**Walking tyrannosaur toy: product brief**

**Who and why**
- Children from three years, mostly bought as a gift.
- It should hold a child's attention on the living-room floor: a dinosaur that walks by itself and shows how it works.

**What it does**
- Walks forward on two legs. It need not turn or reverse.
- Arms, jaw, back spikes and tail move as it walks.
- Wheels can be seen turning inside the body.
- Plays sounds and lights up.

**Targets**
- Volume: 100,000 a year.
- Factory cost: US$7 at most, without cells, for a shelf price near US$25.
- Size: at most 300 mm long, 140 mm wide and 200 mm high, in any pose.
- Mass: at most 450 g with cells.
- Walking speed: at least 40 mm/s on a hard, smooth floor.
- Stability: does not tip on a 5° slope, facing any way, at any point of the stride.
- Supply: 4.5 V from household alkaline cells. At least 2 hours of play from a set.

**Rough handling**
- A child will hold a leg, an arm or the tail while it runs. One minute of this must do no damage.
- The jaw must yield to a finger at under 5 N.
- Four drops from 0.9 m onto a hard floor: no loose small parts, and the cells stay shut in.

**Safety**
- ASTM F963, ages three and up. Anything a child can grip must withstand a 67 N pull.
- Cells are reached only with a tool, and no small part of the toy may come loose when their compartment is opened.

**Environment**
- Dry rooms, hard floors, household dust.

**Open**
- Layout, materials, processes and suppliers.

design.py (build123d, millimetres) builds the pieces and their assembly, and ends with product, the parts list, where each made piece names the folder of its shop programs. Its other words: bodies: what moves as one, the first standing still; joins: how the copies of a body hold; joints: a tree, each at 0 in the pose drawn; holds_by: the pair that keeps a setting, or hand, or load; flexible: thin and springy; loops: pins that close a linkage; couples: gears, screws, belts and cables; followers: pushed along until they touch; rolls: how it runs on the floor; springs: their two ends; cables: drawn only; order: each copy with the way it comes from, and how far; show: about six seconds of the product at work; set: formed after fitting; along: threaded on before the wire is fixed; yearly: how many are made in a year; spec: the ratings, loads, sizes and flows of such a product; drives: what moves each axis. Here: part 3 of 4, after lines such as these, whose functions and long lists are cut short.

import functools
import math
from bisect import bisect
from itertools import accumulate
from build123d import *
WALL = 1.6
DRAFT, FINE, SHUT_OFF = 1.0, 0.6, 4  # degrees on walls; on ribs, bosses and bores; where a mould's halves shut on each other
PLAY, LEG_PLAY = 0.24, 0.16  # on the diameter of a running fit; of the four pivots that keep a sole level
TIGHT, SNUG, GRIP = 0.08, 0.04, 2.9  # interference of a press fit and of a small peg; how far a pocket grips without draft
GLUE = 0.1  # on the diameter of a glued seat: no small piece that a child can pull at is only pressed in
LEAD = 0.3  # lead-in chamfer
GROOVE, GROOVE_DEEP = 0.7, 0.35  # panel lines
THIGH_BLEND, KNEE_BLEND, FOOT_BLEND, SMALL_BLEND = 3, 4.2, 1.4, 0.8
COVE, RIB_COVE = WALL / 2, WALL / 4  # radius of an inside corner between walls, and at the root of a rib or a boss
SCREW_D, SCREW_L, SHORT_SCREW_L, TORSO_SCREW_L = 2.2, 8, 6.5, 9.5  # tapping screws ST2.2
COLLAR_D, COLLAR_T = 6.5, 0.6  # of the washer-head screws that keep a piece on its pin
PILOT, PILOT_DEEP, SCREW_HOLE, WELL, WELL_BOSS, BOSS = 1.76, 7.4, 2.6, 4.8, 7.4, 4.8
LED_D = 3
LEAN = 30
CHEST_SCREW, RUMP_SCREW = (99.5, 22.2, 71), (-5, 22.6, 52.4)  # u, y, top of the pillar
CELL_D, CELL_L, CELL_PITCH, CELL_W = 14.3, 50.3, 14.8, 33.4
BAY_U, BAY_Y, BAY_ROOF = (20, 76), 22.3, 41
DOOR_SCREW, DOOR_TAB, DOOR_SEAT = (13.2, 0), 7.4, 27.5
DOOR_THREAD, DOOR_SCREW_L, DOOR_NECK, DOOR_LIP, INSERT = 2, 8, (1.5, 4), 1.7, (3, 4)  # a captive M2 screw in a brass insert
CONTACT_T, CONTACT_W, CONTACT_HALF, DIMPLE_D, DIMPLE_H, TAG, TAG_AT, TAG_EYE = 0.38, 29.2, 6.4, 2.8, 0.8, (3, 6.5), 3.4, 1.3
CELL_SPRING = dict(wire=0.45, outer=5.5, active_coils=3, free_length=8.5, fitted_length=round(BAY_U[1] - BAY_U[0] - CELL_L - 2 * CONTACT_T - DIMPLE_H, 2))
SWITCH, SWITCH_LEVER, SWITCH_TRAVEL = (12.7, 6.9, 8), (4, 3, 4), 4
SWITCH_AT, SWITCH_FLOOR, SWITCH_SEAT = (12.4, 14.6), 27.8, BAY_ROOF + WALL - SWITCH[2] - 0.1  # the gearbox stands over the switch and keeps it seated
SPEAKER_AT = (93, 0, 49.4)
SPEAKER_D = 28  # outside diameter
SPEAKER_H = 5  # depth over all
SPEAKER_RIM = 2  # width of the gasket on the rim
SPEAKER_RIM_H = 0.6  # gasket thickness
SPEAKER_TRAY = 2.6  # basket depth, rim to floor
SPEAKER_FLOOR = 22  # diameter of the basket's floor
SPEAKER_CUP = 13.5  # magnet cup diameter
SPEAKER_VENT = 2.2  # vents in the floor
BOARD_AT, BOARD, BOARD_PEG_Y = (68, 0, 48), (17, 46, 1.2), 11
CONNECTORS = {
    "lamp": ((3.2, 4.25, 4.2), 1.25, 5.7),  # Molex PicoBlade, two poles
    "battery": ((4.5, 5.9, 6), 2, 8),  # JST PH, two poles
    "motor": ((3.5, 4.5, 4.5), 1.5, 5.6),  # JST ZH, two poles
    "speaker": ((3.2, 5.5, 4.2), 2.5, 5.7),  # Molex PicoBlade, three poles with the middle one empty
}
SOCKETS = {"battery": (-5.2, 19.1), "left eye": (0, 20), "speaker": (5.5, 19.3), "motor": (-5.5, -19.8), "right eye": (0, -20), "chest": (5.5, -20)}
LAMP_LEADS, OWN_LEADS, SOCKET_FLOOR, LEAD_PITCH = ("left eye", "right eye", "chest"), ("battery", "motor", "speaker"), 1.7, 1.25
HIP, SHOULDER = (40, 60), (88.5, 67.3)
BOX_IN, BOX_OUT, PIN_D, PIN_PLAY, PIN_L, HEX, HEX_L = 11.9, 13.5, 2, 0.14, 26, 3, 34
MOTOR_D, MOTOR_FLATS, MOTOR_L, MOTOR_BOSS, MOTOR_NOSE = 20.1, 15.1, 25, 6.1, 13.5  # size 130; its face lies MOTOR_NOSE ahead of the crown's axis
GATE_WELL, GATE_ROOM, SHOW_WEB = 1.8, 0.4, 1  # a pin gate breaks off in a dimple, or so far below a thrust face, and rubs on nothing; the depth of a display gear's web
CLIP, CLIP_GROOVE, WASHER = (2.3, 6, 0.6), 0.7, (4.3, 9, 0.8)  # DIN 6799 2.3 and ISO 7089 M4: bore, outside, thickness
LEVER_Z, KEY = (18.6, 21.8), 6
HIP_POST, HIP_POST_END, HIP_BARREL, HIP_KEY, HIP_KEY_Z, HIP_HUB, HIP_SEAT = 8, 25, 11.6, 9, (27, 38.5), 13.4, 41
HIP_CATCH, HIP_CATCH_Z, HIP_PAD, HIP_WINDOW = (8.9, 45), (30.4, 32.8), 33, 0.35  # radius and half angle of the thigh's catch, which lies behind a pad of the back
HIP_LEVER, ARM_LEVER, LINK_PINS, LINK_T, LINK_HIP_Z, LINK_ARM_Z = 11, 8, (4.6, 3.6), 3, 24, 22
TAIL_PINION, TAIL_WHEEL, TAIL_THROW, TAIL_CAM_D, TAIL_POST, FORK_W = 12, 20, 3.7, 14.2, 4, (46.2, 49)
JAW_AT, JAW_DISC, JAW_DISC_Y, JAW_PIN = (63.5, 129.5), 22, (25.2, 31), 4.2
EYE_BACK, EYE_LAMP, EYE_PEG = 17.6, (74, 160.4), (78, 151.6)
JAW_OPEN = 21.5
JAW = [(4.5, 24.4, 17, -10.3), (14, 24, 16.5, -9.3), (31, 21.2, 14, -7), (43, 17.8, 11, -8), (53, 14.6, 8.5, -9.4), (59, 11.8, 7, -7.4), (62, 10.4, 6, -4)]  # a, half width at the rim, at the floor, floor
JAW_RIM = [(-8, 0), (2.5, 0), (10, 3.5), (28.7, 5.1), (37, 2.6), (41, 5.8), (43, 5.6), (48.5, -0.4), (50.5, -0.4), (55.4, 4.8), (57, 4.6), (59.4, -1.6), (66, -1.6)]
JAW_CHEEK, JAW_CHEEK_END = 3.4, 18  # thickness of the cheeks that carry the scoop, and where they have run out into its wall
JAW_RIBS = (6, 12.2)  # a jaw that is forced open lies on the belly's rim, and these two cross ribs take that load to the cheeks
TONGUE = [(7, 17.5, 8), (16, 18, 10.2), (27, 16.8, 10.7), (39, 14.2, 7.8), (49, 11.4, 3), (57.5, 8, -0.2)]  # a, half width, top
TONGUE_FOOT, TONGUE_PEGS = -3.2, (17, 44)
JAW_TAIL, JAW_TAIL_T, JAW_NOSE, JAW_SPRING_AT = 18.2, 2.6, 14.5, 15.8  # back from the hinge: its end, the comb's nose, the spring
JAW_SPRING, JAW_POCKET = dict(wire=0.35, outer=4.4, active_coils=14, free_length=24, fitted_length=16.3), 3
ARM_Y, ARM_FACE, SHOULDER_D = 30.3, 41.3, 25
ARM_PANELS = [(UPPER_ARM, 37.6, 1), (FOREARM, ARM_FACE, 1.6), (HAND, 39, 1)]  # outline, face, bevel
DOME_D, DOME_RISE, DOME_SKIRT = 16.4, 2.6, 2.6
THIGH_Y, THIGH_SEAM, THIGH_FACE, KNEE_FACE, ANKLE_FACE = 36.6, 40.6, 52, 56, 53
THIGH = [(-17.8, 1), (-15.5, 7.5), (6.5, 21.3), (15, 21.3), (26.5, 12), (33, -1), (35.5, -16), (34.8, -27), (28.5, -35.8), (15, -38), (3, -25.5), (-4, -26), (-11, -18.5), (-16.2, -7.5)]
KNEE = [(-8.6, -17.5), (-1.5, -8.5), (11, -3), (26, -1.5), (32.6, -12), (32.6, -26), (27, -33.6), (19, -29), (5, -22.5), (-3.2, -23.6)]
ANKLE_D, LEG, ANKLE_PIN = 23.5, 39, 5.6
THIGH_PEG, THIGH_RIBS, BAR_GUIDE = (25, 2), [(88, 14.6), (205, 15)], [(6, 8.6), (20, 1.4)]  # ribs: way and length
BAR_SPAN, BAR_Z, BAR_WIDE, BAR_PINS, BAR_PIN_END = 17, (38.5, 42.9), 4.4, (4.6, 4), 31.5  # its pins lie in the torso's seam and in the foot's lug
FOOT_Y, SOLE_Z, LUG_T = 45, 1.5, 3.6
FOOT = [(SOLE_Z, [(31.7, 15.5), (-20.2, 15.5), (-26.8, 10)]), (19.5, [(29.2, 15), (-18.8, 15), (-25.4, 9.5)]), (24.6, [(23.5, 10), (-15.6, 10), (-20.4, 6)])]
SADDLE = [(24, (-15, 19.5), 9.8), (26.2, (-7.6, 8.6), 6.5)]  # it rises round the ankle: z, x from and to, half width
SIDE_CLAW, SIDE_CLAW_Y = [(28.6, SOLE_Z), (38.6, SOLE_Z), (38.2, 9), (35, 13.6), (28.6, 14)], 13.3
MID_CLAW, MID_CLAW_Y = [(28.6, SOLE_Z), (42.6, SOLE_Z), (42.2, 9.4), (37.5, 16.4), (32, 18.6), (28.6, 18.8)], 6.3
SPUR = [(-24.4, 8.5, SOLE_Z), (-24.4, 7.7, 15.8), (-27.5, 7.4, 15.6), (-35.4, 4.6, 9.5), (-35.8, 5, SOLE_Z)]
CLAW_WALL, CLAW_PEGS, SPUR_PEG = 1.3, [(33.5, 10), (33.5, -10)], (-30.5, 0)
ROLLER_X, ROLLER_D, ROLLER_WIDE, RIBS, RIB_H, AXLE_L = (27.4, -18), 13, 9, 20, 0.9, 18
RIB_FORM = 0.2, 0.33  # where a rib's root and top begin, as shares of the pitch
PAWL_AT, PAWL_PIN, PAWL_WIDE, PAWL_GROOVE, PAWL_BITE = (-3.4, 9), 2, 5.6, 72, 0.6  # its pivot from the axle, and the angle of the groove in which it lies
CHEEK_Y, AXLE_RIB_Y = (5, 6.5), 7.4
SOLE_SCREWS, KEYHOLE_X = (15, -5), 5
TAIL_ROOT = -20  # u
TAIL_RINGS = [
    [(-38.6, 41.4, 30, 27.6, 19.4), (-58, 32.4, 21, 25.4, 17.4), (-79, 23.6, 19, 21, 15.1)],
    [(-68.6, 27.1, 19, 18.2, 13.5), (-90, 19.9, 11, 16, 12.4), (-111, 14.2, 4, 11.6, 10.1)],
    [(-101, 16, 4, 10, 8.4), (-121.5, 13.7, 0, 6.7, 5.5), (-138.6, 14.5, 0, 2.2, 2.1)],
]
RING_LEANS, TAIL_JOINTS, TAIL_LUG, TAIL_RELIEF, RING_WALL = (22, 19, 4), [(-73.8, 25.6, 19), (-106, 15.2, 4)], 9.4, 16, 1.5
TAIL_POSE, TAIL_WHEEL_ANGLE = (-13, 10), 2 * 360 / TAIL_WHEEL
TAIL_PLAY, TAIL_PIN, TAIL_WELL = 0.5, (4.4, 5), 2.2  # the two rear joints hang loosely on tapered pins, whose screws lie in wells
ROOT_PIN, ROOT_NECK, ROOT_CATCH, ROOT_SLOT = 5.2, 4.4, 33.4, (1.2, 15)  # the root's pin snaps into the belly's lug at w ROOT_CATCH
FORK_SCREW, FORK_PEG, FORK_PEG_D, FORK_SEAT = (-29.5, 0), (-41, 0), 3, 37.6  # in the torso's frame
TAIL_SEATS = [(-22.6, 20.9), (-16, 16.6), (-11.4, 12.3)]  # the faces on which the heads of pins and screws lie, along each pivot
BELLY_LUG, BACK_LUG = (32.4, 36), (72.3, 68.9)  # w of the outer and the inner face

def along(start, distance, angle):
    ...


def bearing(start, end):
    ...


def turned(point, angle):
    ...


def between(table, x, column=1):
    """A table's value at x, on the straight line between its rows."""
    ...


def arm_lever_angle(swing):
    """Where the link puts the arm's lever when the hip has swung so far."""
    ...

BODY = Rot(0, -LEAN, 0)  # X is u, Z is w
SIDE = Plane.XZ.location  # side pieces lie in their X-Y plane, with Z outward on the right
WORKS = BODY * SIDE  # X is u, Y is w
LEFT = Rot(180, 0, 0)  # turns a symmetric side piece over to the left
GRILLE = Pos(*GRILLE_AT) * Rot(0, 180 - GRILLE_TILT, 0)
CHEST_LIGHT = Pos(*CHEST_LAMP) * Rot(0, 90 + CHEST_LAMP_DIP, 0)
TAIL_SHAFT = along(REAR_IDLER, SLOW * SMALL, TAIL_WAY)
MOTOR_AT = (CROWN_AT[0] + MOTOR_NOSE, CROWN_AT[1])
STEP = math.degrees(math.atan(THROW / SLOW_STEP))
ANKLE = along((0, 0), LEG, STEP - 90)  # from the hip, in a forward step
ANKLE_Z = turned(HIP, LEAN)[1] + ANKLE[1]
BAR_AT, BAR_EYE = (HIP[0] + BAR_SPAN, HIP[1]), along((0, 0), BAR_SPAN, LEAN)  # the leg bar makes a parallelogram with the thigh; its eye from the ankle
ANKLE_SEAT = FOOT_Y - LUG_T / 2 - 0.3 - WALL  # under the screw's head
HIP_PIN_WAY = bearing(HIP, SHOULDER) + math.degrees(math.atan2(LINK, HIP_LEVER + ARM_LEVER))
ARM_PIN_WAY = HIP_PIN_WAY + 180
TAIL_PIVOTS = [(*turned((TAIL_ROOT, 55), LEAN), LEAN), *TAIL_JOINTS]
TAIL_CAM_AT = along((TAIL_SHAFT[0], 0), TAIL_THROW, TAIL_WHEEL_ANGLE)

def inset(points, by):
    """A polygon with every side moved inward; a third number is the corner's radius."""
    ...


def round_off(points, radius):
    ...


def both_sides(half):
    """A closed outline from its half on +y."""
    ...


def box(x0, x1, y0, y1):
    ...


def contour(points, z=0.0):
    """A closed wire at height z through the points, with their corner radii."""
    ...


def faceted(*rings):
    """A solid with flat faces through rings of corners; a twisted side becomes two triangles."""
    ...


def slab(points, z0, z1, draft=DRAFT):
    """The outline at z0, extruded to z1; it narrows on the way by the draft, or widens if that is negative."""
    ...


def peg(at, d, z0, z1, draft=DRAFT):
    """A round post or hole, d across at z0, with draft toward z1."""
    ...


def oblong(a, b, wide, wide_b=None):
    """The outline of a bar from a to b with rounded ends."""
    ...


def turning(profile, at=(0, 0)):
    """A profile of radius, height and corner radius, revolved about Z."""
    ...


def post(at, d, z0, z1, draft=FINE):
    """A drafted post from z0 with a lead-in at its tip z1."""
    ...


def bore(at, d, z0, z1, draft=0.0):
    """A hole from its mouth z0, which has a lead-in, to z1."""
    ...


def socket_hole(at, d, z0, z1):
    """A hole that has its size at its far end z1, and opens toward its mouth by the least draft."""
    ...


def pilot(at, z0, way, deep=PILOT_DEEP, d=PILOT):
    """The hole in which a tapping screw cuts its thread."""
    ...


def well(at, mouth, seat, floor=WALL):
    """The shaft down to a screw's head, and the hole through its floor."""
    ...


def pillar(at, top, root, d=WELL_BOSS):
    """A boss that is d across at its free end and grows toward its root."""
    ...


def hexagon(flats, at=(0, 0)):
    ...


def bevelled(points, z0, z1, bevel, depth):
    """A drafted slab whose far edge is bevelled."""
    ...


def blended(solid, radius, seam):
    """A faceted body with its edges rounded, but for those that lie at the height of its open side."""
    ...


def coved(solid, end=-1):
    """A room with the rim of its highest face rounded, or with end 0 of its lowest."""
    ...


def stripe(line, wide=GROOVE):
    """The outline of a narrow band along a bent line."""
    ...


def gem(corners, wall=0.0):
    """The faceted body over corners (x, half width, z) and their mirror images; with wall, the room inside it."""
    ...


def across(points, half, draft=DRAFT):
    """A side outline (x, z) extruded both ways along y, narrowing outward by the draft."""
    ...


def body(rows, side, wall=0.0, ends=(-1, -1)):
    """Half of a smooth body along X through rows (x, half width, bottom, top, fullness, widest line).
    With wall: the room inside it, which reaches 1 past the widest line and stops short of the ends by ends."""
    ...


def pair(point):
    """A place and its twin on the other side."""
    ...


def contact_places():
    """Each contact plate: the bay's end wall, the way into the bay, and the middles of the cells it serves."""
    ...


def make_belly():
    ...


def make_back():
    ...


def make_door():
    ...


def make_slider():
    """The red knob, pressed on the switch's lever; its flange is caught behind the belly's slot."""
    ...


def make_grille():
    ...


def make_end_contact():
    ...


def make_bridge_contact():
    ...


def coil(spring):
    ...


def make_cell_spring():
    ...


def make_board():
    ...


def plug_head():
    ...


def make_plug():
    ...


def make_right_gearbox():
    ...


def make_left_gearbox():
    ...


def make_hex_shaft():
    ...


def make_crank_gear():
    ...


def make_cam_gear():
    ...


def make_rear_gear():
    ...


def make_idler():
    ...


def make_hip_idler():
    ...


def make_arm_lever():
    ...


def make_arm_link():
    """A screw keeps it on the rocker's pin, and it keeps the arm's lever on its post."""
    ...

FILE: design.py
def jaw_body(wall=0.0):
    """The jaw's scoop; with wall, the room in it, which is open at the throat."""
    last = len(JAW) - 1
    sections = []
    for k, (a, rim, flat, floor) in enumerate(JAW):
        a, lean = a - (wall > 0) * (k == 0) - wall * (k == last) - wall / 2 * (k == last - 1), 0.12 * (k == last)
        outline = inset(both_sides([(8 + 2 * wall, rim + 0.5), (floor + min(4, -0.5 * floor), rim - 0.4), (floor, flat)]), wall)
        section = Wire.make_polygon([(a + lean * b, y, b) for b, y in outline])
        sections.append(Face(section).fillet_2d(COVE, section.vertices().filter_by(lambda corner: corner.Z < 8)).outer_wire() if wall else section)
    return Solid.make_loft(sections, ruled=True)


def over_jaw(drop=0.0):
    return across([*((a, b - drop) for a, b in JAW_RIM), (JAW_RIM[-1][0], 30), (JAW_RIM[0][0], 30)], 40, 0)


def make_jaw():
    level, flank, under_tongue = Rot(0, -JAW_OPEN, 0), JAW[0][1] + 0.1, TONGUE_FOOT - GLUE
    gusset = [(0, flank), (0, flank - JAW_CHEEK - 0.1), (JAW_RIBS[0], flank - JAW_CHEEK - 0.1), (JAW_CHEEK_END, flank - WALL), (JAW_CHEEK_END, flank)]
    with BuildPart() as hollow:
        add(jaw_body(WALL))
        add([slab(box(a - WALL / 2, a + WALL / 2, -flank, flank), under_tongue, -12, -FINE) for a in JAW_RIBS], mode=Mode.SUBTRACT)
        fillet([edge for edge in hollow.edges(Select.NEW) if edge.center().Z < under_tongue - 0.01], RIB_COVE)
        add([slab([(a, side * y) for a, y in gusset], 2, -12, -FINE) for side in (1, -1)], mode=Mode.SUBTRACT)
        add([peg((a, 0), 5.4, TONGUE_FOOT, -12, -DRAFT) for a in TONGUE_PEGS], mode=Mode.SUBTRACT)
    with BuildPart() as jaw:
        add(jaw_body())
        add([hollow.part, over_jaw(), *(socket_hole((a, 0), 3 + 0.04, TONGUE_FOOT, between(JAW, a, 3) + 1.3) for a in TONGUE_PEGS)], mode=Mode.SUBTRACT)
        cheek = lambda foot: [(-3.4, 0), JAW_RIM[1], (5.4, between(JAW_RIM, 5.4)), (5.3, foot), (0, -5.2), (-2.6, -3)]
        add([faceted(*([(a, side * (flank - JAW_CHEEK / 2 + way * (JAW_CHEEK / 2 + 0.02 * b)), b) for a, b in cheek(foot)] for way, foot in ((-1, -7.6), (1, -5.6)))) for side in (1, -1)])
        add([SIDE * post((0, 0), JAW_PIN, 0, side * (JAW_DISC_Y[1] - 1.6), 0) for side in (1, -1)])
        tail = [(0, -JAW_TAIL_T / 2), (0, JAW_TAIL_T / 2), (0.1 - JAW_TAIL, JAW_TAIL_T / 2), (-0.3 - JAW_TAIL, 0), (0.6 - JAW_TAIL, -JAW_TAIL_T / 2)]
        add([level * across(tail, 3.5, 0), level * peg((-JAW_SPRING_AT, 0), 3.4, JAW_TAIL_T / 2, JAW_TAIL_T / 2 + 1.8, 24)])  # the comb lifts this tail
    return jaw.part


def tongue_body(wall=0.0):
    return body([(a, half, -9, top, (2.8, 2.8), TONGUE_FOOT) for a, half, top in TONGUE], 1, wall, (-1, wall))


def make_tongue():
    with BuildPart() as hollow:
        add(tongue_body(1.4))
        add([pillar((a, 0), TONGUE_FOOT, 14, 3.9) for a in TONGUE_PEGS], mode=Mode.SUBTRACT)
    with BuildPart() as tongue:
        add(tongue_body())
        fillet([edge for edge in tongue.faces().sort_by(Axis.X)[-1].edges() if edge.center().Z > TONGUE_FOOT + 0.5], 1.5)
        add(hollow.part, mode=Mode.SUBTRACT)
        add([post((a, 0), 3, TONGUE_FOOT + 1, between(JAW, a, 3) + 1.8, 0) for a in TONGUE_PEGS])
    return tongue.part


def make_jaw_spring():
    return coil(JAW_SPRING)


def drum(at, d, z0, face):
    """The round housing of a shoulder or an ankle."""
    return turning([(0, z0), (d / 2, z0), (d / 2 - 0.2, face - 1.8, 2), (DOME_D / 2 + 1.3, face, 2), (0, face)], at)


def dome_seat(at, face):
    return bore(at, DOME_D + GLUE, face, face - DOME_SKIRT)


def make_dome():
    r = DOME_D / 2
    with BuildPart() as dome:
        with BuildSketch(Plane.XZ):
            with BuildLine():
                Polyline((r, 0), (r, LEAD - DOME_SKIRT), (r - LEAD, -DOME_SKIRT), (r - 1.4, -DOME_SKIRT), (r - 1.5, -0.7))
                TangentArc((0, DOME_RISE - 1.3), (r - 1.5, -0.7), tangent=(1, 0))
                Line((0, DOME_RISE - 1.3), (0, DOME_RISE))
                TangentArc((0, DOME_RISE), (r, 0), tangent=(1, 0))
            make_face()
        revolve(axis=Axis.Z)
    return dome.part


def arm_room(wall):
    floor = ARM_FACE - DOME_SKIRT
    return [peg((0, 0), SHOULDER_D - 2 * wall, ARM_Y - 1, floor - wall), *(bevelled(inset(points, wall), ARM_Y - 1, face - wall, bevel / 2, bevel / 2) for points, face, bevel in ARM_PANELS)]


def arm(side):
    floor = ARM_FACE - DOME_SKIRT - WALL
    with BuildPart() as limb:
        add([drum((0, 0), SHOULDER_D, ARM_Y, ARM_FACE), *(blended(bevelled(points, ARM_Y, face, bevel, bevel), SMALL_BLEND, ARM_Y) for points, face, bevel in ARM_PANELS)])
        add([*arm_room(WALL), dome_seat((0, 0), ARM_FACE)], mode=Mode.SUBTRACT)
        add(pillar((0, 0), ARM_Y + 0.5, floor, 9.6))
        add([Rot(0, 0, ARM_PIN_WAY + LEAN) * slab(hexagon(KEY + 0.04), floor, ARM_Y, -0.55), peg((0, 0), SCREW_HOLE, floor - 1, ARM_FACE, 0)], mode=Mode.SUBTRACT)
        if side < 0:
            mirror(about=Plane.XY, mode=Mode.REPLACE)
    return limb.part


def make_right_arm():
    return arm(1)


def make_left_arm():
    return arm(-1)


def ankle_well():
    return well(ANKLE, THIGH_Y - 1, ANKLE_SEAT)


def knee(*levels, blend=KNEE_BLEND):
    """The thigh's bulge, through its outline at each height and inset."""
    return Solid.make_loft([contour(inset(round_off(KNEE, blend), by), z) for z, by in levels], ruled=True)


def thigh_room(wall):
    """The room in the outer shell."""
    seat = peg(ANKLE, DOME_D + 2 * wall, ANKLE_FACE - DOME_SKIRT - wall, KNEE_FACE, -DRAFT)
    return [
        blended(bevelled(inset(THIGH, wall), THIGH_SEAM - 1, THIGH_FACE - wall, 3.5 - 0.4 * wall, 3 - 0.4 * wall), THIGH_BLEND - wall, THIGH_SEAM - 1).cut(seat),
        coved(knee((THIGH_SEAM - 1, 0.4 + wall), (THIGH_FACE - 1.8 - 0.4 * wall, 0.7 + wall), (KNEE_FACE - wall, 3.8 + 0.3 * wall), blend=KNEE_BLEND + WALL)).cut(seat),
        coved(peg(ANKLE, ANKLE_D - 2 * wall, THIGH_SEAM - 1, ANKLE_FACE - DOME_SKIRT - wall)),
    ]


def ankle_gap():
    """The foot's lug comes in from below."""
    return slab([ANKLE, along(ANKLE, 16, 212), along(ANKLE, 22, 280), along(ANKLE, 27, 345), along(ANKLE, 27, 24)], FOOT_Y + LUG_T / 2 + 0.5, THIGH_SEAM - 1, -SHUT_OFF)


def outer_thigh(side):
    lug = FOOT_Y + LUG_T / 2 + 0.3
    with BuildPart() as shell:
        add(knee((THIGH_SEAM + 2, 0), (THIGH_FACE - 1.8, 0.2), (KNEE_FACE, 3.8)))
        fillet(shell.faces().sort_by(Axis.Z)[-1].edges(), 2)
        add([blended(bevelled(THIGH, THIGH_SEAM, THIGH_FACE, 3.5, 3), THIGH_BLEND, THIGH_SEAM), drum(ANKLE, ANKLE_D, THIGH_SEAM, ANKLE_FACE)])
        add([*thigh_room(WALL), ankle_gap(), dome_seat(ANKLE, ANKLE_FACE)], mode=Mode.SUBTRACT)
        add([pillar(ANKLE, lug, ANKLE_FACE - DOME_SKIRT - 1, 8), post(ANKLE, ANKLE_PIN + 0.06, lug + 1, lug - LUG_T - 0.6, 0.55)])
        add([pillar((0, 0), HIP_SEAT + WALL, THIGH_FACE - 1, BOSS + 0.4), pillar(THIGH_PEG, THIGH_SEAM + 1.2, THIGH_FACE - 1, BOSS + 0.4)])
        add(slab(stripe(BAR_GUIDE, 0.9), BAR_Z[1] + 0.3, THIGH_FACE - 1, -FINE))  # it keeps the leg bar's pin in the torso
        fillet([edge for root in shell.faces().filter_by(Plane.XY).filter_by_position(Axis.Z, THIGH_FACE - WALL - 0.01, THIGH_FACE - WALL + 0.01) for ring in root.inner_wires() for edge in ring.edges()], RIB_COVE)
        add([pilot(ANKLE, lug - LUG_T - 0.6, 1, 8.2), pilot((0, 0), HIP_SEAT + WALL, 1), bore(THIGH_PEG, 2.8 - SNUG, THIGH_SEAM + 1.2, THIGH_SEAM + 7, FINE)], mode=Mode.SUBTRACT)
        if side < 0:
            mirror(about=Plane.XY, mode=Mode.REPLACE)
    return shell.part


def hip_socket():
    """The hole for the rocker's hexagon, and its lead-in."""
    face = HIP_KEY_Z[0]
    return [Rot(0, 0, LEAN + STEP) * hole for hole in (slab(hexagon(HIP_KEY + SNUG), face, HIP_SEAT, 0.5), slab(hexagon(HIP_KEY + 1), face, face + 0.6, 42))]


def hip_sector(grow, z0, z1, draft):
    """The sector of the thigh's catch, which points out of the back at mid stride."""
    (r, half), way = HIP_CATCH, 90 + LEAN + STEP
    wedge = inset([(0, 0), *(along((0, 0), 2 * r, way + turn) for turn in (-half, 0, half))], -grow)
    return peg((0, 0), 2 * (r + grow), z0, z1, draft) & slab(wedge, z0, z1, draft)


def catch_window():
    return [hip_sector(HIP_WINDOW, THIGH_Y, THIGH_Y + WALL + COVE, -DRAFT), hip_sector(HIP_WINDOW, THIGH_Y, HIP_CATCH_Z[1], SHUT_OFF)]


def inner_thigh(side):
    """Its hub slides onto the rocker and turns in the torso's seam; the back then comes down over its catch, which is moulded through a window"""
    plate, top, hub, (low, high) = THIGH_Y + WALL, HIP_SEAT + WALL, HIP_HUB / 2 - 0.05, HIP_CATCH_Z
    ribs = [*(along((0, 0), long, way) for way, long in THIGH_RIBS), ANKLE]
    with BuildPart() as shell:
        add([slab(round_off(THIGH, THIGH_BLEND), THIGH_SEAM, THIGH_Y, 2), peg(ANKLE, ANKLE_D, THIGH_SEAM, THIGH_Y, 2)])
        rooms = [slab(inset(round_off(THIGH, THIGH_BLEND), WALL), THIGH_SEAM, plate, 2), peg(ANKLE, ANKLE_D - 2 * WALL, THIGH_SEAM, plate, 2)]
        add([coved(room, 0) for room in rooms], mode=Mode.SUBTRACT)
        add(turning([(0, THIGH_Y - 1), (hub, THIGH_Y - 1), (hub, THIGH_Y, RIB_COVE), (hub + 1, THIGH_Y), (hub + 1, plate), (hub - 0.1, plate, COVE), (hub - 0.1, plate + 1), (0, plate + 1)]))  # the hub's rounded roots
        add(catch_window(), mode=Mode.SUBTRACT)
        add([turning([(0, HIP_KEY_Z[0]), (HIP_HUB / 2 - 0.08, HIP_KEY_Z[0]), (HIP_HUB / 2 + 0.02, THIGH_Y), (HIP_HUB / 2 - 0.06, top), (0, top)]), hip_sector(0, high, low, DRAFT)])
        add([pillar(ANKLE, ANKLE_SEAT + WALL, plate), *(slab(stripe([(0, 0), end], 1), top - 0.3, plate, -DRAFT) for end in ribs)])
        add([pillar(THIGH_PEG, THIGH_SEAM + 1.2, plate, 4), post(THIGH_PEG, 2.8, THIGH_SEAM + 1, THIGH_SEAM + 5.5)])
        add([*hip_socket(), peg((0, 0), SCREW_HOLE, HIP_SEAT, top, 0), ankle_well(), peg(ANKLE, DOME_D, THIGH_Y, THIGH_Y + GROOVE_DEEP, 30)], mode=Mode.SUBTRACT)
        with BuildSketch(Plane.XY.offset(THIGH_Y)):  # the leg bar's pin passes through to the torso
            SlotArc(Edge.make_circle(BAR_SPAN, start_angle=LEAN - 2, end_angle=LEAN + 2 * STEP + 2), BAR_PINS[0] + 0.6)
        extrude(amount=WALL + COVE, mode=Mode.SUBTRACT)
        if side < 0:
            mirror(about=Plane.XY, mode=Mode.REPLACE)
    return shell.part


def make_right_thigh():
    return outer_thigh(1)


def make_left_thigh():
    return outer_thigh(-1)


def make_right_inner_thigh():
    return inner_thigh(1)


def make_left_inner_thigh():
    return inner_thigh(-1)


def make_leg_bar():
    """It keeps the sole level"""
    (low, high), (upper, lower) = BAR_Z, BAR_PINS
    with BuildPart() as bar:
        add([slab(stripe([(0, 0), (LEG, 0)], BAR_WIDE), low, high), peg((0, 0), upper + 1.2, low, high), peg((LEG, 0), lower + 2, low, high)])
        add([peg((0, 0), upper, low, BAR_PIN_END + 1.2, 0), peg((0, 0), upper, BAR_PIN_END + 1.2, BAR_PIN_END, 35), post((LEG, 0), lower, high, high + LUG_T + 0.5, 0)])
        add([peg((0, 0), 2, high, THIGH_Y), peg((LEG, 0), 2, low, high - 1.4), slab(oblong((5, 0), (LEG - 5, 0), 1.6), high, low + WALL)], mode=Mode.SUBTRACT)
    return bar.part


def foot_body(wall=0.0):
    drops = (1, 0.4 * wall, wall) if wall else (0, 0, 0)
    return faceted(*([(*p, z - drop) for p in inset(both_sides(half), wall * share)] for (z, half), drop, share in zip(FOOT, drops, (1, 1, 0.4))))


def claw_body(wall=0.0):
    """The three claws; with wall, the room in them, open behind and below; a negative wall gives their notch in the foot."""
    parts = []
    for outline, half in ((SIDE_CLAW, SIDE_CLAW_Y), (MID_CLAW, MID_CLAW_Y)):
        moved = inset(outline, wall)
        moved = [(outline[0][0] - 2 * bool(wall) if k in (0, len(outline) - 1) else x, SOLE_Z - bool(wall) if k < 2 else z) for k, (x, z) in enumerate(moved)]
        parts.append(gem([(x, half - wall - 0.03 * (z - SOLE_Z), z) for x, z in moved]))
    return parts


def spur_body(wall=0.0):
    """The heel's spur; with wall, the room in it, open in front and below; a negative wall gives its notch in the foot."""
    corners = [(x + wall * (x < SPUR[0][0]), y - wall, z - (bool(wall) if z == SOLE_Z else wall)) for x, y, z in SPUR]
    return gem([*corners, *((x + 2, y, z) for x, y, z in corners[:2] if wall)])


def lug_holes():
    return [((0, ANKLE_Z), ANKLE_PIN + LEG_PLAY), ((BAR_EYE[0], ANKLE_Z + BAR_EYE[1]), BAR_PINS[1] + LEG_PLAY)]


def lug_outline():
    """It rises from the foot's top round the ankle's pin, and reaches forward inside the thigh to the leg bar."""
    top, eye = FOOT[-1][0] - 2.2, lug_holes()[1][0]
    return [(-8, top, 0), (13.6, top, 0), (13.4, ANKLE_Z - 1.5, 0), *oblong((0, ANKLE_Z), eye, 7.2)[2:], (-5.4, ANKLE_Z + 3.9, 5.2)]


def make_foot():
    top, axle = FOOT[-1][0], ROLLER_D / 2
    scoop = lambda grow: SIDE * peg((0, ANKLE_Z), ANKLE_D + 0.8 + 2 * grow, -20, 20, 0)
    with BuildPart() as hollow:
        add(blended(foot_body(WALL), COVE, SOLE_Z - 1))
        add([scoop(WALL), *(pillar((x, 0), SOLE_Z + 2 * WALL + 1.6, top, BOSS - 0.2) for x in SOLE_SCREWS)], mode=Mode.SUBTRACT)
    with BuildPart() as ribs:  # they bear on the axles, and keep the pawls' pins in their notches
        for x in ROLLER_X:
            for side in (1, -1):
                add(slab(box(x + PAWL_AT[0] - 0.4, x + 1, side * AXLE_RIB_Y - 0.5, side * AXLE_RIB_Y + 0.5), axle + PIN_D / 2 + 0.02, top, -FINE))
                add(slab(box(x + PAWL_AT[0] - 0.7, x + PAWL_AT[0] + 0.7, *sorted((side * CHEEK_Y[0], side * AXLE_RIB_Y))), axle + PAWL_AT[1] + PAWL_PIN / 2 + 0.15, top, -FINE))
        add(foot_body(WALL / 2), mode=Mode.INTERSECT)
    with BuildPart() as lug:
        add(SIDE * slab(lug_outline(), -3, 3, 0))
        add(slab(box(-20, 20, -LUG_T / 2 - 0.15, LUG_T / 2 + 0.15), top - 3, 50, FINE), mode=Mode.INTERSECT)
    with BuildPart() as foot:
        add([blended(foot_body(), FOOT_BLEND, SOLE_Z), faceted(*([(*p, z) for p in box(*span, -half, half)] for z, span, half in SADDLE))])
        add([hollow.part, scoop(0), *claw_body(-0.1), spur_body(-0.1), *(pilot((x, 0), SOLE_Z + 2 * WALL + 1.6, 1, 12) for x in SOLE_SCREWS)], mode=Mode.SUBTRACT)
        add([ribs.part, lug.part])
        add([SIDE * peg(at, d, -5, 5, 0) for at, d in lug_holes()], mode=Mode.SUBTRACT)
    return foot.part


def sole_wells():
    return [well((x, 0), SOLE_Z - 1, SOLE_Z + WALL + 1.6) for x in SOLE_SCREWS]


def make_sole():
    """Each axle turns in two slots, under ribs of the foot; two cheeks beside each roller carry its pawl."""
    top, axle, gap = SOLE_Z + WALL, ROLLER_D / 2, WALL + 0.35
    (_, wide), (heel, _), (_, narrow) = FOOT[0][1]
    claw, side, mid = CLAW_WALL + 0.25, SIDE_CLAW[1][0], MID_CLAW[1][0]
    outline = both_sides([(mid - claw, MID_CLAW_Y - claw), (side - claw, MID_CLAW_Y - claw), (side - claw, SIDE_CLAW_Y - claw), (SIDE_CLAW[0][0] - 0.3, SIDE_CLAW_Y - claw), (SIDE_CLAW[0][0] - 0.3, wide - gap), (heel + 0.7, wide - gap), (SPUR[0][0] + 0.25, narrow - 0.4), (SPUR[0][0] + 0.25, SPUR[0][1] - claw), (SPUR[-1][0] + claw, SPUR[-1][1] - claw + 0.1)])
    with BuildPart() as sole:
        add(slab(outline, SOLE_Z, top))
        add([pillar((x, 0), SOLE_Z + 2 * WALL + 1.6, top) for x in SOLE_SCREWS])
        add([post(at, 2.4, top, top + 4.5) for at in (*CLAW_PEGS, SPUR_PEG)])
        for x in ROLLER_X:
            pivot, high = x + PAWL_AT[0], axle + PAWL_AT[1]
            for side in (1, -1):
                add(slab(box(x - 2.5, x + 2.5, *sorted((side * CHEEK_Y[0], side * (AXLE_L / 2 + 1.4)))), axle + PIN_D / 2 - 0.1, top, -DRAFT))
                add(slab(box(pivot - 2.3, pivot + 2.2, *sorted((side * CHEEK_Y[0], side * CHEEK_Y[1]))), high + PAWL_PIN / 2 - 0.1, top, -FINE))
            add([
                slab(box(x - (PIN_D + PIN_PLAY) / 2, x + (PIN_D + PIN_PLAY) / 2, -AXLE_L / 2 - 0.15, AXLE_L / 2 + 0.15), axle - PIN_D / 2 - PLAY, axle + 3, 0),
                slab(box(pivot - (PAWL_PIN + PLAY) / 2, pivot + (PAWL_PIN + PLAY) / 2, -AXLE_RIB_Y, AXLE_RIB_Y), high - PAWL_PIN / 2 - 0.03, high + 3, 0),
                slab(box(x - axle + 0.3, x + axle + 1.7, -ROLLER_WIDE / 2 - 0.3, ROLLER_WIDE / 2 + 0.3), SOLE_Z - 1, top + 0.5, -FINE),
            ], mode=Mode.SUBTRACT)
        with BuildSketch(Plane.XY.offset(SOLE_Z)):  # keyhole for the packaging lock
            with Locations((KEYHOLE_X, 0)):
                Circle(2.7)
                Rectangle(3.4, 11)
        extrude(amount=WALL, mode=Mode.SUBTRACT)
        add(sole_wells(), mode=Mode.SUBTRACT)
    return sole.part


def clip_on_sole(outside, room, pegs):
    """A black piece that stands on pegs of the sole; the foot is screwed down over its edge."""
    top = SOLE_Z + WALL
    with BuildPart() as hollow:
        add(room)
        add([pillar(at, top, 20, 4.4) for at in pegs], mode=Mode.SUBTRACT)
    with BuildPart() as piece:
        add(outside)
        add([hollow.part, *(bore(at, 2.4 - SNUG, top, top + 6, FINE) for at in pegs)], mode=Mode.SUBTRACT)
    return piece.part


def make_claws():
    return clip_on_sole([blended(claw, SMALL_BLEND, SOLE_Z) for claw in claw_body()], claw_body(CLAW_WALL), CLAW_PEGS)


def make_spur():
    return clip_on_sole(spur_body(), spur_body(CLAW_WALL), [SPUR_PEG])


def make_roller():
    r, half, (root, crest) = ROLLER_D / 2, ROLLER_WIDE / 2, RIB_FORM
    with BuildPart() as roller:
        ribs = [along((0, 0), radius, (k + share) * 360 / RIBS) for k in range(RIBS) for radius, share in ((r - RIB_H, root), (r, crest), (r, 1 - crest), (r - RIB_H, 1 - root))]
        add([slab(ribs, 0, side * half, FINE) for side in (1, -1)])
        add([turning([(2.3, side * half), (r - RIB_H - 1.3, side * half), (r - RIB_H - 1.4, side * WALL / 2), (2.4, side * WALL / 2)]) for side in (1, -1)], mode=Mode.SUBTRACT)
        add([peg((0, 0), 6, half, half - GATE_ROOM, 0), bore((0, 0), PIN_D - TIGHT, -half, half)], mode=Mode.SUBTRACT)
    return roller.part


def make_pawl():
    """Drawn about the axle. It rides over the ribs as the foot goes forward, and drops between two by its weight, which hangs ahead of the roller.
    A rib that comes back pushes it straight at its pivot, so the roller locks within one rib's pitch of 2 mm."""
    r, pitch, (root, crest) = ROLLER_D / 2, 360 / RIBS, RIB_FORM
    tip, ramp = along((0, 0), r - PAWL_BITE, PAWL_GROOVE - root * pitch), along((0, 0), r + 0.01, PAWL_GROOVE + crest * pitch)
    with BuildPart() as pawl:
        with BuildSketch():
            Circle(r + 1.8)
            Circle(r + 0.6, mode=Mode.SUBTRACT)
            Polygon((0, 0), *(along((0, 0), 2 * r, way) for way in (2, 35, PAWL_GROOVE)), align=None, mode=Mode.INTERSECT)
            Polygon(tip, along((0, 0), r + 0.9, PAWL_GROOVE - 7), along((0, 0), r + 1.8, PAWL_GROOVE - 20), along((0, 0), r + 2.4, PAWL_GROOVE + 2), along(PAWL_AT, 1.3, 80), along(PAWL_AT, 1.3, 260), along(ramp, 1.5, bearing(tip, ramp)), align=None)
        extrude(amount=PAWL_WIDE / 2, both=True)
        for side in (1, -1):
            add([peg(PAWL_AT, PAWL_PIN + 1, 0, side * (CHEEK_Y[0] - 0.25)), post(PAWL_AT, PAWL_PIN, 0, side * CHEEK_Y[1], 0)])
    return pawl.part


def leaning(x, z, lean):
    return Pos(x, 0, z) * Rot(0, -lean, 0)


def ring_frame(k):
    """A tail segment's own frame: on its front pivot, with X the way its core draws."""
    return leaning(*TAIL_PIVOTS[k][:2], RING_LEANS[k])


def ring_body(k, wall=0.0):
    """A tail segment's cone, or the room inside it; the tip's room stops short of the point."""
    rows = list(TAIL_RINGS[k])
    if wall and k == len(TAIL_RINGS) - 1:
        rows[-1] = (rows[-1][0] + 4, rows[-1][1] - 0.3, 0, 3.1, 2.8)
    sections = [ring_frame(k).inverse() * leaning(x, z, lean) * Pos(way * bool(wall), 0, 0) * Wire([Edge.make_ellipse(half - wall, high - wall, Plane.YZ)]) for way, (x, z, lean, half, high) in zip((0.5, 0, -0.5), rows)]
    return Solid.make_loft(sections)


def ring_pivot(k, joint):
    return ring_frame(k).inverse() * leaning(*TAIL_PIVOTS[joint])


def ring_holes(k):
    """Each pivot hole of a segment, cut by a side core: its side, its middle (x, z), and its length along X."""
    holes = []
    for joint in range(k, min(k + 2, len(TAIL_PIVOTS))):
        skew = abs(math.tan(math.radians(TAIL_PIVOTS[joint][2] - RING_LEANS[k])))
        for side, seat in zip((-1, 1), TAIL_SEATS[joint]):
            depth = 4.2 if joint == k and (k or side < 0) else 1.6
            middle = (ring_pivot(k, joint) * Pos(0, 0, seat - side * depth)).position
            holes.append((joint, side, (middle.X, middle.Z), 3.2 * skew))
    return holes


def in_first_ring(at, w):
    return (ring_frame(0).inverse() * BODY * Pos(*at, w)).position


def tail_wells(k):
    """The well for the screw under a segment's rear joint: its floor, its middle (x, z) and its length along X."""
    wells = []
    for joint in range(k + 1, min(k + 2, len(TAIL_PIVOTS))):
        floor = ring_pivot(k, joint) * Pos(0, 0, TAIL_SEATS[joint][0] + 0.15)
        middle = (floor * Pos(0, 0, -TAIL_WELL / 2)).position
        wells.append((floor, (middle.X, middle.Z), TAIL_WELL * abs(math.tan(math.radians(TAIL_PIVOTS[joint][2] - RING_LEANS[k])))))
    return wells


def ring_cores(k, side):
    """The pins of the side core above (side 1) or below a segment."""
    slot = lambda x, long, d, z0: slab(oblong((x - long / 2, 0), (x + long / 2 + 0.01, 0), d), z0, z0 + side * 30, 0)
    pins = []
    for joint, where, (x, z), long in ring_holes(k):
        if where == side:
            d = TAIL_PIN[side > 0] if joint else ROOT_PIN
            pins.append(slot(x, long, d + (TAIL_PLAY if joint else PLAY), z - side * 2.6) if long else peg((x, 0), d + 0.1 - side * 0.1, z - side * 3.2, z + side * 30, 0))
    if side < 0:
        pins += [slot(x, long, COLLAR_D + 0.3, z + 3).split(Plane(floor), keep=Keep.BOTTOM) for floor, (x, z), long in tail_wells(k)]
    if k == 0 and side < 0:
        pins += [peg((p.X, 0), d, p.Z + 2, p.Z - 30, 0) for p, d in ((in_first_ring(FORK_SCREW, FORK_SEAT + 1.1), SCREW_HOLE + 0.1), (in_first_ring(FORK_PEG, FORK_SEAT + 4.2), FORK_PEG_D + 0.3))]
    return pins


def ring_relief(k, joint):
    """A segment's rims fall back from its pivot lugs, so that the joint can swing."""
    way, lug = (1 if joint == k else -1), TAIL_LUG / 2 + 0.8 * (joint > 0)
    relief = math.tan(math.radians(TAIL_RELIEF if way > 0 else 3))
    edge = [(way * 40, 60), (way * -60 * relief, 60), (way * -lug * relief, lug + 0.4), (way * lug, lug - 0.5, lug - 1.4)]
    return ring_pivot(k, joint) * slab(both_sides(edge), -60, 60, 0)


def tail_segment(k):
    last = k == len(TAIL_RINGS) - 1
    with BuildPart() as segment:
        add(ring_body(k))
        if last:
            fillet(segment.faces().sort_by(Axis.X)[0].edges(), 1.2)
        add(ring_body(k, RING_WALL), mode=Mode.SUBTRACT)
        add([ring_relief(k, joint) for joint in (k, k + 1)[: 2 - last]], mode=Mode.SUBTRACT)
        seats = [(ring_pivot(k, joint) * Pos(0, 0, TAIL_SEATS[joint][side > 0] - side * 0.15), side, x, z, TAIL_LUG - 1) for joint, side, (x, z), _ in ring_holes(k) if side > 0 and (joint > k or k == 0)]
        seats += [(floor * Pos(0, 0, -TAIL_WELL), -1, x, z + 0.2, TAIL_LUG) for floor, (x, z), _ in tail_wells(k)]
        if k == 0:
            screw = in_first_ring(FORK_SCREW, FORK_SEAT)
            seats.append((ring_frame(0).inverse() * BODY * Pos(*FORK_SCREW, FORK_SEAT), -1, screw.X, screw.Z + 1.6, 6))
        for seat, side, x, z, d in seats:
            boss = peg((x, 0), d, z + side * 4, z - side * 3.5, -DRAFT).split(Plane(seat), keep=Keep.BOTTOM if side > 0 else Keep.TOP)
            add(boss.cut(ring_body(k, RING_WALL / 2)))
        add([*ring_cores(k, 1), *ring_cores(k, -1)], mode=Mode.SUBTRACT)
    return segment.part


def make_tail_fork():
    """It straddles the tail wheel's eccentric, turns on the root's pin, and stands on the first ring's floor"""
    gap, reach = (TAIL_CAM_D + PLAY) / 2, TAIL_SHAFT[0] + TAIL_THROW + 2.5
    crotch = TAIL_SHAFT[0] - TAIL_THROW - gap - 0.6
    with BuildPart() as stem:
        add([pillar(FORK_SCREW, FORK_SEAT, FORK_W[0], BOSS - 0.2), slab(box(FORK_PEG[0] - 2, FORK_SCREW[0], -1.7, 1.7), FORK_W[0], FORK_SEAT, FINE)])
        add(BODY.inverse() * ring_frame(0) * ring_body(0, RING_WALL + 0.02), mode=Mode.INTERSECT)
    with BuildPart() as fork:
        add(slab(both_sides([(crotch, 2.5), (crotch + 3.5, gap), (reach, gap + 0.15), (reach, gap + 2.6), (crotch + 4, gap + 6.9), (crotch - 5, 8), (FORK_SCREW[0], 4), (FORK_PEG[0] - 2.4, 2.4)]), *FORK_W, 0))
        add([stem.part, post(FORK_PEG, FORK_PEG_D, FORK_W[0], FORK_SEAT + 3.3, 0)])
        add([pilot(FORK_SCREW, FORK_SEAT + 1, 1, 8.4), bore((TAIL_ROOT, 0), ROOT_PIN + 2 * PLAY, FORK_W[1], FORK_W[0])], mode=Mode.SUBTRACT)
    return fork.part


def make_first_ring():
    return tail_segment(0)


def make_second_ring():
    return tail_segment(1)


def make_tail_tip():
    return tail_segment(2)


def make_root_pin():
    """It passes through both lugs of the torso. Its split end snaps into the belly's lug, sunk where only tweezers can free it."""
    head, r, (wide, long) = TAIL_SEATS[0][1] + turned(TAIL_PIVOTS[0], -LEAN)[1], ROOT_PIN / 2, ROOT_SLOT
    step, catch, tip = BELLY_LUG[1] + 0.1 - head, ROOT_CATCH - 0.1 - head, BELLY_LUG[0] - 1 - head
    with BuildPart() as pin:
        add(turning([(0, tip), (1.7, tip), (r, catch - 0.3), (r, catch), (0, catch)]))
        add(slab(box(-1.7, 1.7, -r - 1, r + 1), tip, catch, 0), mode=Mode.INTERSECT)
        add([plug_head(), turning([(0, catch), (ROOT_NECK / 2, catch), (ROOT_NECK / 2, step), (r, step + 0.4), (r, 0), (0, 0)])])
        with BuildSketch(Plane.YZ):  # the second slot only cores it out
            with Locations((0, tip), (0, tip + 1.75 * long)):
                SlotOverall(long, wide, rotation=90)
            with Locations((0, tip + long / 2)):
                SlotOverall(long, wide, rotation=90)
        extrude(amount=ROOT_PIN, both=True, mode=Mode.SUBTRACT)
    return pin.part


def tail_pin(joint):
    """It passes through both segments from above, so that no wall is prised; a washer-head screw keeps it in."""
    (low, high), (thin, thick) = TAIL_SEATS[joint], TAIL_PIN
    with BuildPart() as pin:
        add([plug_head(), post((0, 0), thick, 0, low - high, math.degrees(math.atan((thick - thin) / 2 / (high - low))))])
        add(pilot((0, 0), low - high, 1), mode=Mode.SUBTRACT)
    return pin.part


def make_middle_pin():
    return tail_pin(1)


def make_tip_pin():
    return tail_pin(2)


def cross_headed(profile):
    with BuildPart() as screw:
        add(turning(profile))
        with Locations((0, 0, profile[-1][1])):
            Box(2.2, 0.5, 1.8, mode=Mode.SUBTRACT)
            Box(0.5, 2.2, 1.8, mode=Mode.SUBTRACT)
    return screw.part


def tapping_screw(length, collar=False):
    under = [(COLLAR_D / 2, 0), (COLLAR_D / 2, COLLAR_T), (2.1, COLLAR_T)] if collar else [(2.1, 0)]
    return cross_headed([(0, -length), (0.2, -length), (SCREW_D / 2, 1.76 - length), (SCREW_D / 2, 0), *under, (2.1, 1.06), (1.4, 1.83), (0, 1.83)])


def make_screw():
    return tapping_screw(SCREW_L)


def make_board_screw():
    return tapping_screw(SHORT_SCREW_L)


def make_torso_screw():
    return tapping_screw(TORSO_SCREW_L)


def make_collar_screw():
    return tapping_screw(SHORT_SCREW_L, True)

def make_door_screw():
    r, (neck, long) = DOOR_THREAD / 2, DOOR_NECK
    return cross_headed([(0, -DOOR_SCREW_L), (neck / 2, -DOOR_SCREW_L), (r, 0.25 - DOOR_SCREW_L), (r, -long), (neck / 2, -long), (neck / 2, 0), (2, 0), (2, 0.7), (1.2, 1.6), (0, 1.6)])


def make_insert():
    with BuildPart() as insert:
        Cylinder(INSERT[0] / 2, INSERT[1], align=(Align.CENTER, Align.CENTER, Align.MAX))
        Hole(DOOR_THREAD / 2)
    return insert.part


def make_clip():
    groove, outside, thick = CLIP
    with BuildPart() as clip:
        with BuildSketch():
            Circle(outside / 2)
            Circle(groove / 2, mode=Mode.SUBTRACT)
            Rectangle(outside, 0.84 * groove, align=(Align.MIN, Align.CENTER), mode=Mode.SUBTRACT)
        extrude(amount=thick)
    return clip.part


def make_washer():
    hole, outside, thick = WASHER
    with BuildPart() as washer:
        Cylinder(outside / 2, thick, align=(Align.CENTER, Align.CENTER, Align.MIN))
        Hole(hole / 2)
    return washer.part


def dowel(length):
    with BuildPart() as pin:
        Cylinder(PIN_D / 2, length, align=(Align.CENTER, Align.CENTER, Align.MIN))
        chamfer(pin.edges().filter_by(GeomType.CIRCLE), 0.2)
    return pin.part


def make_gear_pin():
    return dowel(PIN_L)


def make_axle():
    return dowel(AXLE_L)


def make_cell():
    r = CELL_D / 2
    with BuildPart() as cell:
        add(turning([(0, 0), (r - 0.4, 0), (r, 0.5), (r, CELL_L - 1.7), (r - 0.4, CELL_L - 1.2), (2.55, CELL_L - 1.2), (2.55, CELL_L), (0, CELL_L)]))
    return cell.part


def make_lamp():
    with BuildPart() as lamp:
        add(turning([(0, 0), (1.9, 0), (1.9, 1), (LED_D / 2, 1), (LED_D / 2, 5.16, 1.45), (0, 5.16)]))
        with Locations((-1.25, 0, -2), (1.25, 0, -2)):
            Box(0.5, 0.5, 4)
    return lamp.part


def make_motor():
    top = Align.CENTER, Align.CENTER, Align.MAX
    with BuildPart() as motor:
        for start, long, less in ((0, MOTOR_L - 5, 0), (5 - MOTOR_L, 5, 1)):  # can, end cap
            with BuildSketch(Plane.XY.offset(start)):
                Circle((MOTOR_D - less) / 2)
                Rectangle(MOTOR_D + 1, MOTOR_FLATS - less, mode=Mode.INTERSECT)
            extrude(amount=-long)
        fillet(motor.faces().sort_by(Axis.Z)[-1].edges(), 0.9)
        Cylinder(MOTOR_BOSS / 2, 1.6, align=(Align.CENTER, Align.CENTER, Align.MIN))
        Cylinder(PIN_D / 2 + 0.02, 5.2, mode=Mode.SUBTRACT)
        with Locations((0, 0, -MOTOR_L)):
            Cylinder(MOTOR_BOSS / 2, 1.5, align=top)
        with Locations((-MOTOR_D * 0.33, 0, -MOTOR_L), (MOTOR_D * 0.33, 0, -MOTOR_L)):
            Box(0.4, 2, 3, align=top)  # terminals
    return motor.part


def make_motor_shaft():
    with BuildPart() as shaft:
        with Locations((0, 0, -2.5)):
            Cylinder(PIN_D / 2, 11.5, align=(Align.CENTER, Align.CENTER, Align.MIN))
        chamfer(shaft.edges().group_by(Axis.Z)[-1], 0.2)
    return shaft.part


def make_speaker_basket():
    a, b, g = SPEAKER_D / 2 - SPEAKER_RIM - 0.8, SPEAKER_FLOOR / 2, -SPEAKER_RIM_H
    with BuildPart() as basket:
        with BuildSketch(Plane.XZ):  # 0.5 mm sheet, pressed to a tray with a flat rim
            with BuildLine():
                Polyline((0, -SPEAKER_TRAY), (b, -SPEAKER_TRAY), (a, g), (SPEAKER_D / 2, g), (SPEAKER_D / 2, g - 0.5), (a + 0.5, g - 0.5), (b + 0.4, -SPEAKER_TRAY - 0.5), (0, -SPEAKER_TRAY - 0.5), close=True)
            make_face()
        revolve(axis=Axis.Z)
        with PolarLocations((SPEAKER_CUP + SPEAKER_FLOOR) / 4, 6):
            Cylinder(SPEAKER_VENT / 2, 100, mode=Mode.SUBTRACT)
        with Locations((0, 0, -SPEAKER_H)):
            Cylinder(SPEAKER_CUP / 2, SPEAKER_H - SPEAKER_TRAY, align=(Align.CENTER, Align.CENTER, Align.MIN))  # the magnet in its cup
        fillet(basket.edges().group_by(Axis.Z)[0], 0.5)
    return basket.part


def make_speaker_cone():
    a, g, c = SPEAKER_D / 2 - SPEAKER_RIM, -SPEAKER_RIM_H, SPEAKER_CUP * 0.36
    roll, low = 0.07 * SPEAKER_D, -SPEAKER_TRAY + 0.6
    with BuildPart() as cone:
        with BuildSketch(Plane.XZ):  # rim, roll, cone and dome: one curve drawn twice, 0.25 mm apart
            with BuildLine():
                for up in (0, 0.25):
                    Line((a - 0.02, g + up), (a - 0.8, g + up))
                    ThreePointArc((a - 0.8, g + up), (a - 0.8 - roll / 2, g + up + 0.1 * roll), (a - 0.8 - roll, g + up))
                    Line((a - 0.8 - roll, g + up), (c, low + up))
                    ThreePointArc((c, low + up), (c / 2, low + up + 0.19 * c), (0, low + up + 0.25 * c))
                Line((a - 0.02, g), (a - 0.02, g + 0.25))
                Line((0, low + 0.25 * c), (0, low + 0.25 * c + 0.25))
            make_face()
        revolve(axis=Axis.Z)
    return cone.part


def make_speaker_gasket():
    with BuildPart() as gasket:
        Cylinder(SPEAKER_D / 2, SPEAKER_RIM_H, align=(Align.CENTER, Align.CENTER, Align.MAX))
        Cylinder(SPEAKER_D / 2 - SPEAKER_RIM, SPEAKER_RIM_H, align=(Align.CENTER, Align.CENTER, Align.MAX), mode=Mode.SUBTRACT)
    return gasket.part


def make_speaker_terminals():
    wide = (SPEAKER_FLOOR - SPEAKER_CUP) / 2 - 0.6
    with BuildPart() as terminals:
        with Locations((0, -(SPEAKER_FLOOR + SPEAKER_CUP) / 4, -SPEAKER_TRAY - 0.5)):
            Box(SPEAKER_CUP * 0.38, wide, 0.6, align=(Align.CENTER, Align.CENTER, Align.MAX))
        with Locations((-SPEAKER_CUP * 0.1, -(SPEAKER_FLOOR + SPEAKER_CUP) / 4, -SPEAKER_TRAY - 1.1), (SPEAKER_CUP * 0.1, -(SPEAKER_FLOOR + SPEAKER_CUP) / 4, -SPEAKER_TRAY - 1.1)):
            Cylinder(min(wide, SPEAKER_CUP * 0.2) * 0.4, 0.2, align=(Align.CENTER, Align.CENTER, Align.MAX))  # solder
    return terminals.part


def connector(lead):
    return CONNECTORS["lamp" if lead in LAMP_LEADS else lead]


def plug_stem(size, less=0.0):
    """The outline of a lead's plug, with its key."""
    x, y = size[0] / 2 - 0.5 - less, size[1] / 2 - 0.5 - less
    return both_sides([(-x, y), (x, y), (x, 0.5 - less), (x + 0.5 + less, 0.5 - less)])


def keyed_socket(kind):
    size = CONNECTORS[kind][0]
    with BuildPart() as socket:
        Box(*size, align=(Align.CENTER, Align.CENTER, Align.MIN))
        add(slab(plug_stem(size, 0.02), SOCKET_FLOOR, size[2], 0), mode=Mode.SUBTRACT)
    return socket.part


def keyed_plug(kind):
    size, _, mated = CONNECTORS[kind]
    with BuildPart() as plug:
        add(slab(plug_stem(size), SOCKET_FLOOR, size[2], 0))
        with Locations((0, 0, size[2])):
            Box(*size[:2], mated - size[2], align=(Align.CENTER, Align.CENTER, Align.MIN))
    return plug.part


def make_socket():
    return keyed_socket("lamp")


def make_lead_plug():
    return keyed_plug("lamp")


def make_battery_socket():
    return keyed_socket("battery")


def make_battery_plug():
    return keyed_plug("battery")


def make_motor_socket():
    return keyed_socket("motor")


def make_motor_plug():
    return keyed_plug("motor")


def make_speaker_socket():
    return keyed_socket("speaker")


def make_speaker_plug():
    return keyed_plug("speaker")


def make_switch():
    long, wide, high = SWITCH
    with BuildPart() as switch:
        with Locations((0, 0, high / 2)):
            Box(long - 0.4, wide - 0.4, high)
        with Locations((0, 0, high / 2 + 0.4)):
            Box(long, wide, high - 0.8)
        with Locations((0, 0, high)):
            Box(SWITCH_LEVER[0] + SWITCH_TRAVEL + 0.2, SWITCH_LEVER[1] + 0.2, 2, mode=Mode.SUBTRACT)
        with Locations(*((x, 0, -1.2) for x in (-4.7, 0, 4.7))):
            Box(1.2, 0.4, 4)
    return switch.part


def make_switch_lever():
    with BuildPart() as lever:
        with Locations((-SWITCH_TRAVEL / 2, 0, SWITCH[2] - 0.95)):
            Box(*SWITCH_LEVER[:2], SWITCH_LEVER[2] + 0.95, align=(Align.CENTER, Align.CENTER, Align.MIN))
    return lever.part


def shaft(at, angle=0.0, z=0.0):
    """The place of a piece of the works on the right; times LEFT, of its twin on the left."""
    return WORKS * Pos(*at, z) * Rot(0, 0, angle)


def outside(at, angle=0.0):
    """The place of a limb that hangs on a point of the works."""
    return SIDE * Pos(*turned(at, LEAN)) * Rot(0, 0, angle)


def link_pins(swing):
    return along(HIP, HIP_LEVER, HIP_PIN_WAY + swing), along(SHOULDER, ARM_LEVER, arm_lever_angle(swing))


def link_place(swing):
    return shaft(link_pins(swing)[0], bearing(*link_pins(swing)))


def bay_place(u, y, way):
    """In the cell bay, with Z along the cells."""
    return BODY * Plane((u, y, CELL_W), x_dir=(0, way, 0), z_dir=(way, 0, 0)).location


def tail_swing(count):
    """How the tail is turned behind so many of its joints."""
    place = Location()
    for pivot, angle in list(zip(TAIL_PIVOTS, (bearing((TAIL_ROOT, 0), TAIL_CAM_AT), *TAIL_POSE)))[:count]:
        place *= leaning(*pivot) * Rot(0, 0, angle) * leaning(*pivot).inverse()
    return place


def tail_joint(joint):
    return tail_swing(joint) * leaning(*TAIL_PIVOTS[joint])


def pin_place(joint, side):
    """The head of a tail joint's pin (side 1), or of the screw under it."""
    return tail_joint(joint) * Pos(0, 0, TAIL_SEATS[joint][side > 0]) * Rot(90 - 90 * side, 0, 0)


# Places: right, then left
OVER = Rot(180, 0, 0)
SWINGS = (STEP, -STEP)
HANDS = (Location(), LEFT)
THIGHS = [outside(HIP, swing - STEP) for swing in SWINGS]
ARMS = [outside(SHOULDER, arm_lever_angle(swing) - ARM_PIN_WAY) for swing in SWINGS]
FEET = [Pos(turned(HIP, LEAN)[0] + side * ANKLE[0], -side * FOOT_Y, 0) for side in (1, -1)]
JAW_PLACE = Pos(JAW_AT[0], 0, JAW_AT[1]) * Rot(0, JAW_OPEN, 0)
MOTOR = WORKS * Plane((*MOTOR_AT, 0), x_dir=(0, 1, 0), z_dir=(-1, 0, 0)).location
SPEAKER = BODY * Pos(*SPEAKER_AT) * OVER
SWITCH_PLACE = BODY * Plane((*SWITCH_AT, SWITCH_SEAT + SWITCH[2]), x_dir=(0, 1, 0), z_dir=(0, 0, -1)).location
CELLS = [bay_place(u + way * CONTACT_T, y, way) for u, y, way in ((BAY_U[1], CELL_PITCH, -1), (BAY_U[0], 0, 1), (BAY_U[1], -CELL_PITCH, -1))]  # at their springs
CONTACTS = [bay_place(u, sum(cells) / len(cells), way) for u, way, cells in contact_places()]
LAMPS = [BODY * CHEST_LIGHT, *(SIDE * Pos(*EYE_LAMP) * hand * Pos(0, 0, EYE_BACK - 1) for hand in HANDS)]
ON_BOARD = {lead: BODY * Pos(*BOARD_AT) * Pos(*at, BOARD[2]) for lead, at in SOCKETS.items()}
FORK = tail_swing(1) * BODY
AXLES = [foot * Pos(x, 0, ROLLER_D / 2) * Rot(90, 0, 0) for foot in FEET for x in ROLLER_X]


def on_side(place, k, at, z):
    """A point of a side piece, z out from the middle on the right (k = 0) or the left (k = 1), with Z outward."""
    return place * Pos(*at) * HANDS[k] * Pos(0, 0, z)


if __name__ == "__main__":
    screw, plug, idler, hip_idler, dome, hex_shaft = make_screw(), make_plug(), make_idler(), make_hip_idler(), make_dome(), make_hex_shaft()
    crank_gear, cam_gear, rear_gear, arm_lever, arm_link, leg_bar = make_crank_gear(), make_cam_gear(), make_rear_gear(), make_arm_lever(), make_arm_link(), make_leg_bar()
    foot, sole, claws, spur, roller, axle, pawl = make_foot(), make_sole(), make_claws(), make_spur(), make_roller(), make_axle(), make_pawl()
    end_contact, bridge_contact, cell_spring, cell, lamp, gear_pin = make_end_contact(), make_bridge_contact(), make_cell_spring(), make_cell(), make_lamp(), make_gear_pin()
    socket, lead_plug, torso_screw, collar_screw, clip = make_socket(), make_lead_plug(), make_torso_screw(), make_collar_screw(), make_clip()
    assembly = Compound(children=[
        BODY * make_belly(),  # Belly-1
        BODY * make_back(),  # Back-1
        BODY * make_door(),  # Door-1
        BODY * GRILLE * make_grille(),  # Grille-1
        *[BODY * Pos(*at, top - WALL) * OVER * torso_screw for *place, top in (CHEST_SCREW, RUMP_SCREW) for at in pair(place)],  # Torso screw
        BODY * Pos(*DOOR_SCREW, DOOR_SEAT - WALL) * OVER * make_door_screw(),  # Door screw-1
        BODY * Pos(*DOOR_SCREW, DOOR_SEAT + WALL + INSERT[1]) * make_insert(),  # Door insert-1
        *[place * end_contact for place in CONTACTS[::3]],  # End contact
        *[place * bridge_contact for place in CONTACTS[1:3]],  # Bridge contact
        *[place * cell_spring for place in CELLS],  # Cell spring
        *[place * Pos(0, 0, CELL_SPRING["fitted_length"]) * cell for place in CELLS],  # Cell
        SWITCH_PLACE * make_switch(),  # Switch-1
        SWITCH_PLACE * make_switch_lever(),  # Switch lever-1
        SWITCH_PLACE * Pos(-SWITCH_TRAVEL / 2, 0, SWITCH[2] + 0.2) * make_slider(),  # Slider-1
        BODY * Pos(*BOARD_AT) * make_board(),  # Board-1
        BODY * Pos(*BOARD_AT) * Pos(0, 0, BOARD[2]) * make_board_screw(),  # Board screw-1
        *[ON_BOARD[lead] * socket for lead in LAMP_LEADS],  # Socket
        *[ON_BOARD[lead] * lead_plug for lead in LAMP_LEADS],  # Lead plug
        ON_BOARD["battery"] * make_battery_socket(),  # Battery socket-1
        ON_BOARD["battery"] * make_battery_plug(),  # Battery plug-1
        ON_BOARD["motor"] * make_motor_socket(),  # Motor socket-1
        ON_BOARD["motor"] * make_motor_plug(),  # Motor plug-1
        ON_BOARD["speaker"] * make_speaker_socket(),  # Speaker socket-1
        ON_BOARD["speaker"] * make_speaker_plug(),  # Speaker plug-1
        SPEAKER * make_speaker_basket(),  # Speaker basket-1
        SPEAKER * make_speaker_cone(),  # Speaker cone-1
        SPEAKER * make_speaker_gasket(),  # Speaker gasket-1
        SPEAKER * make_speaker_terminals(),  # Speaker terminals-1
        *[place * lamp for place in LAMPS],  # Lamp
        WORKS * make_right_gearbox(),  # Right gearbox-1
        WORKS * make_left_gearbox(),  # Left gearbox-1
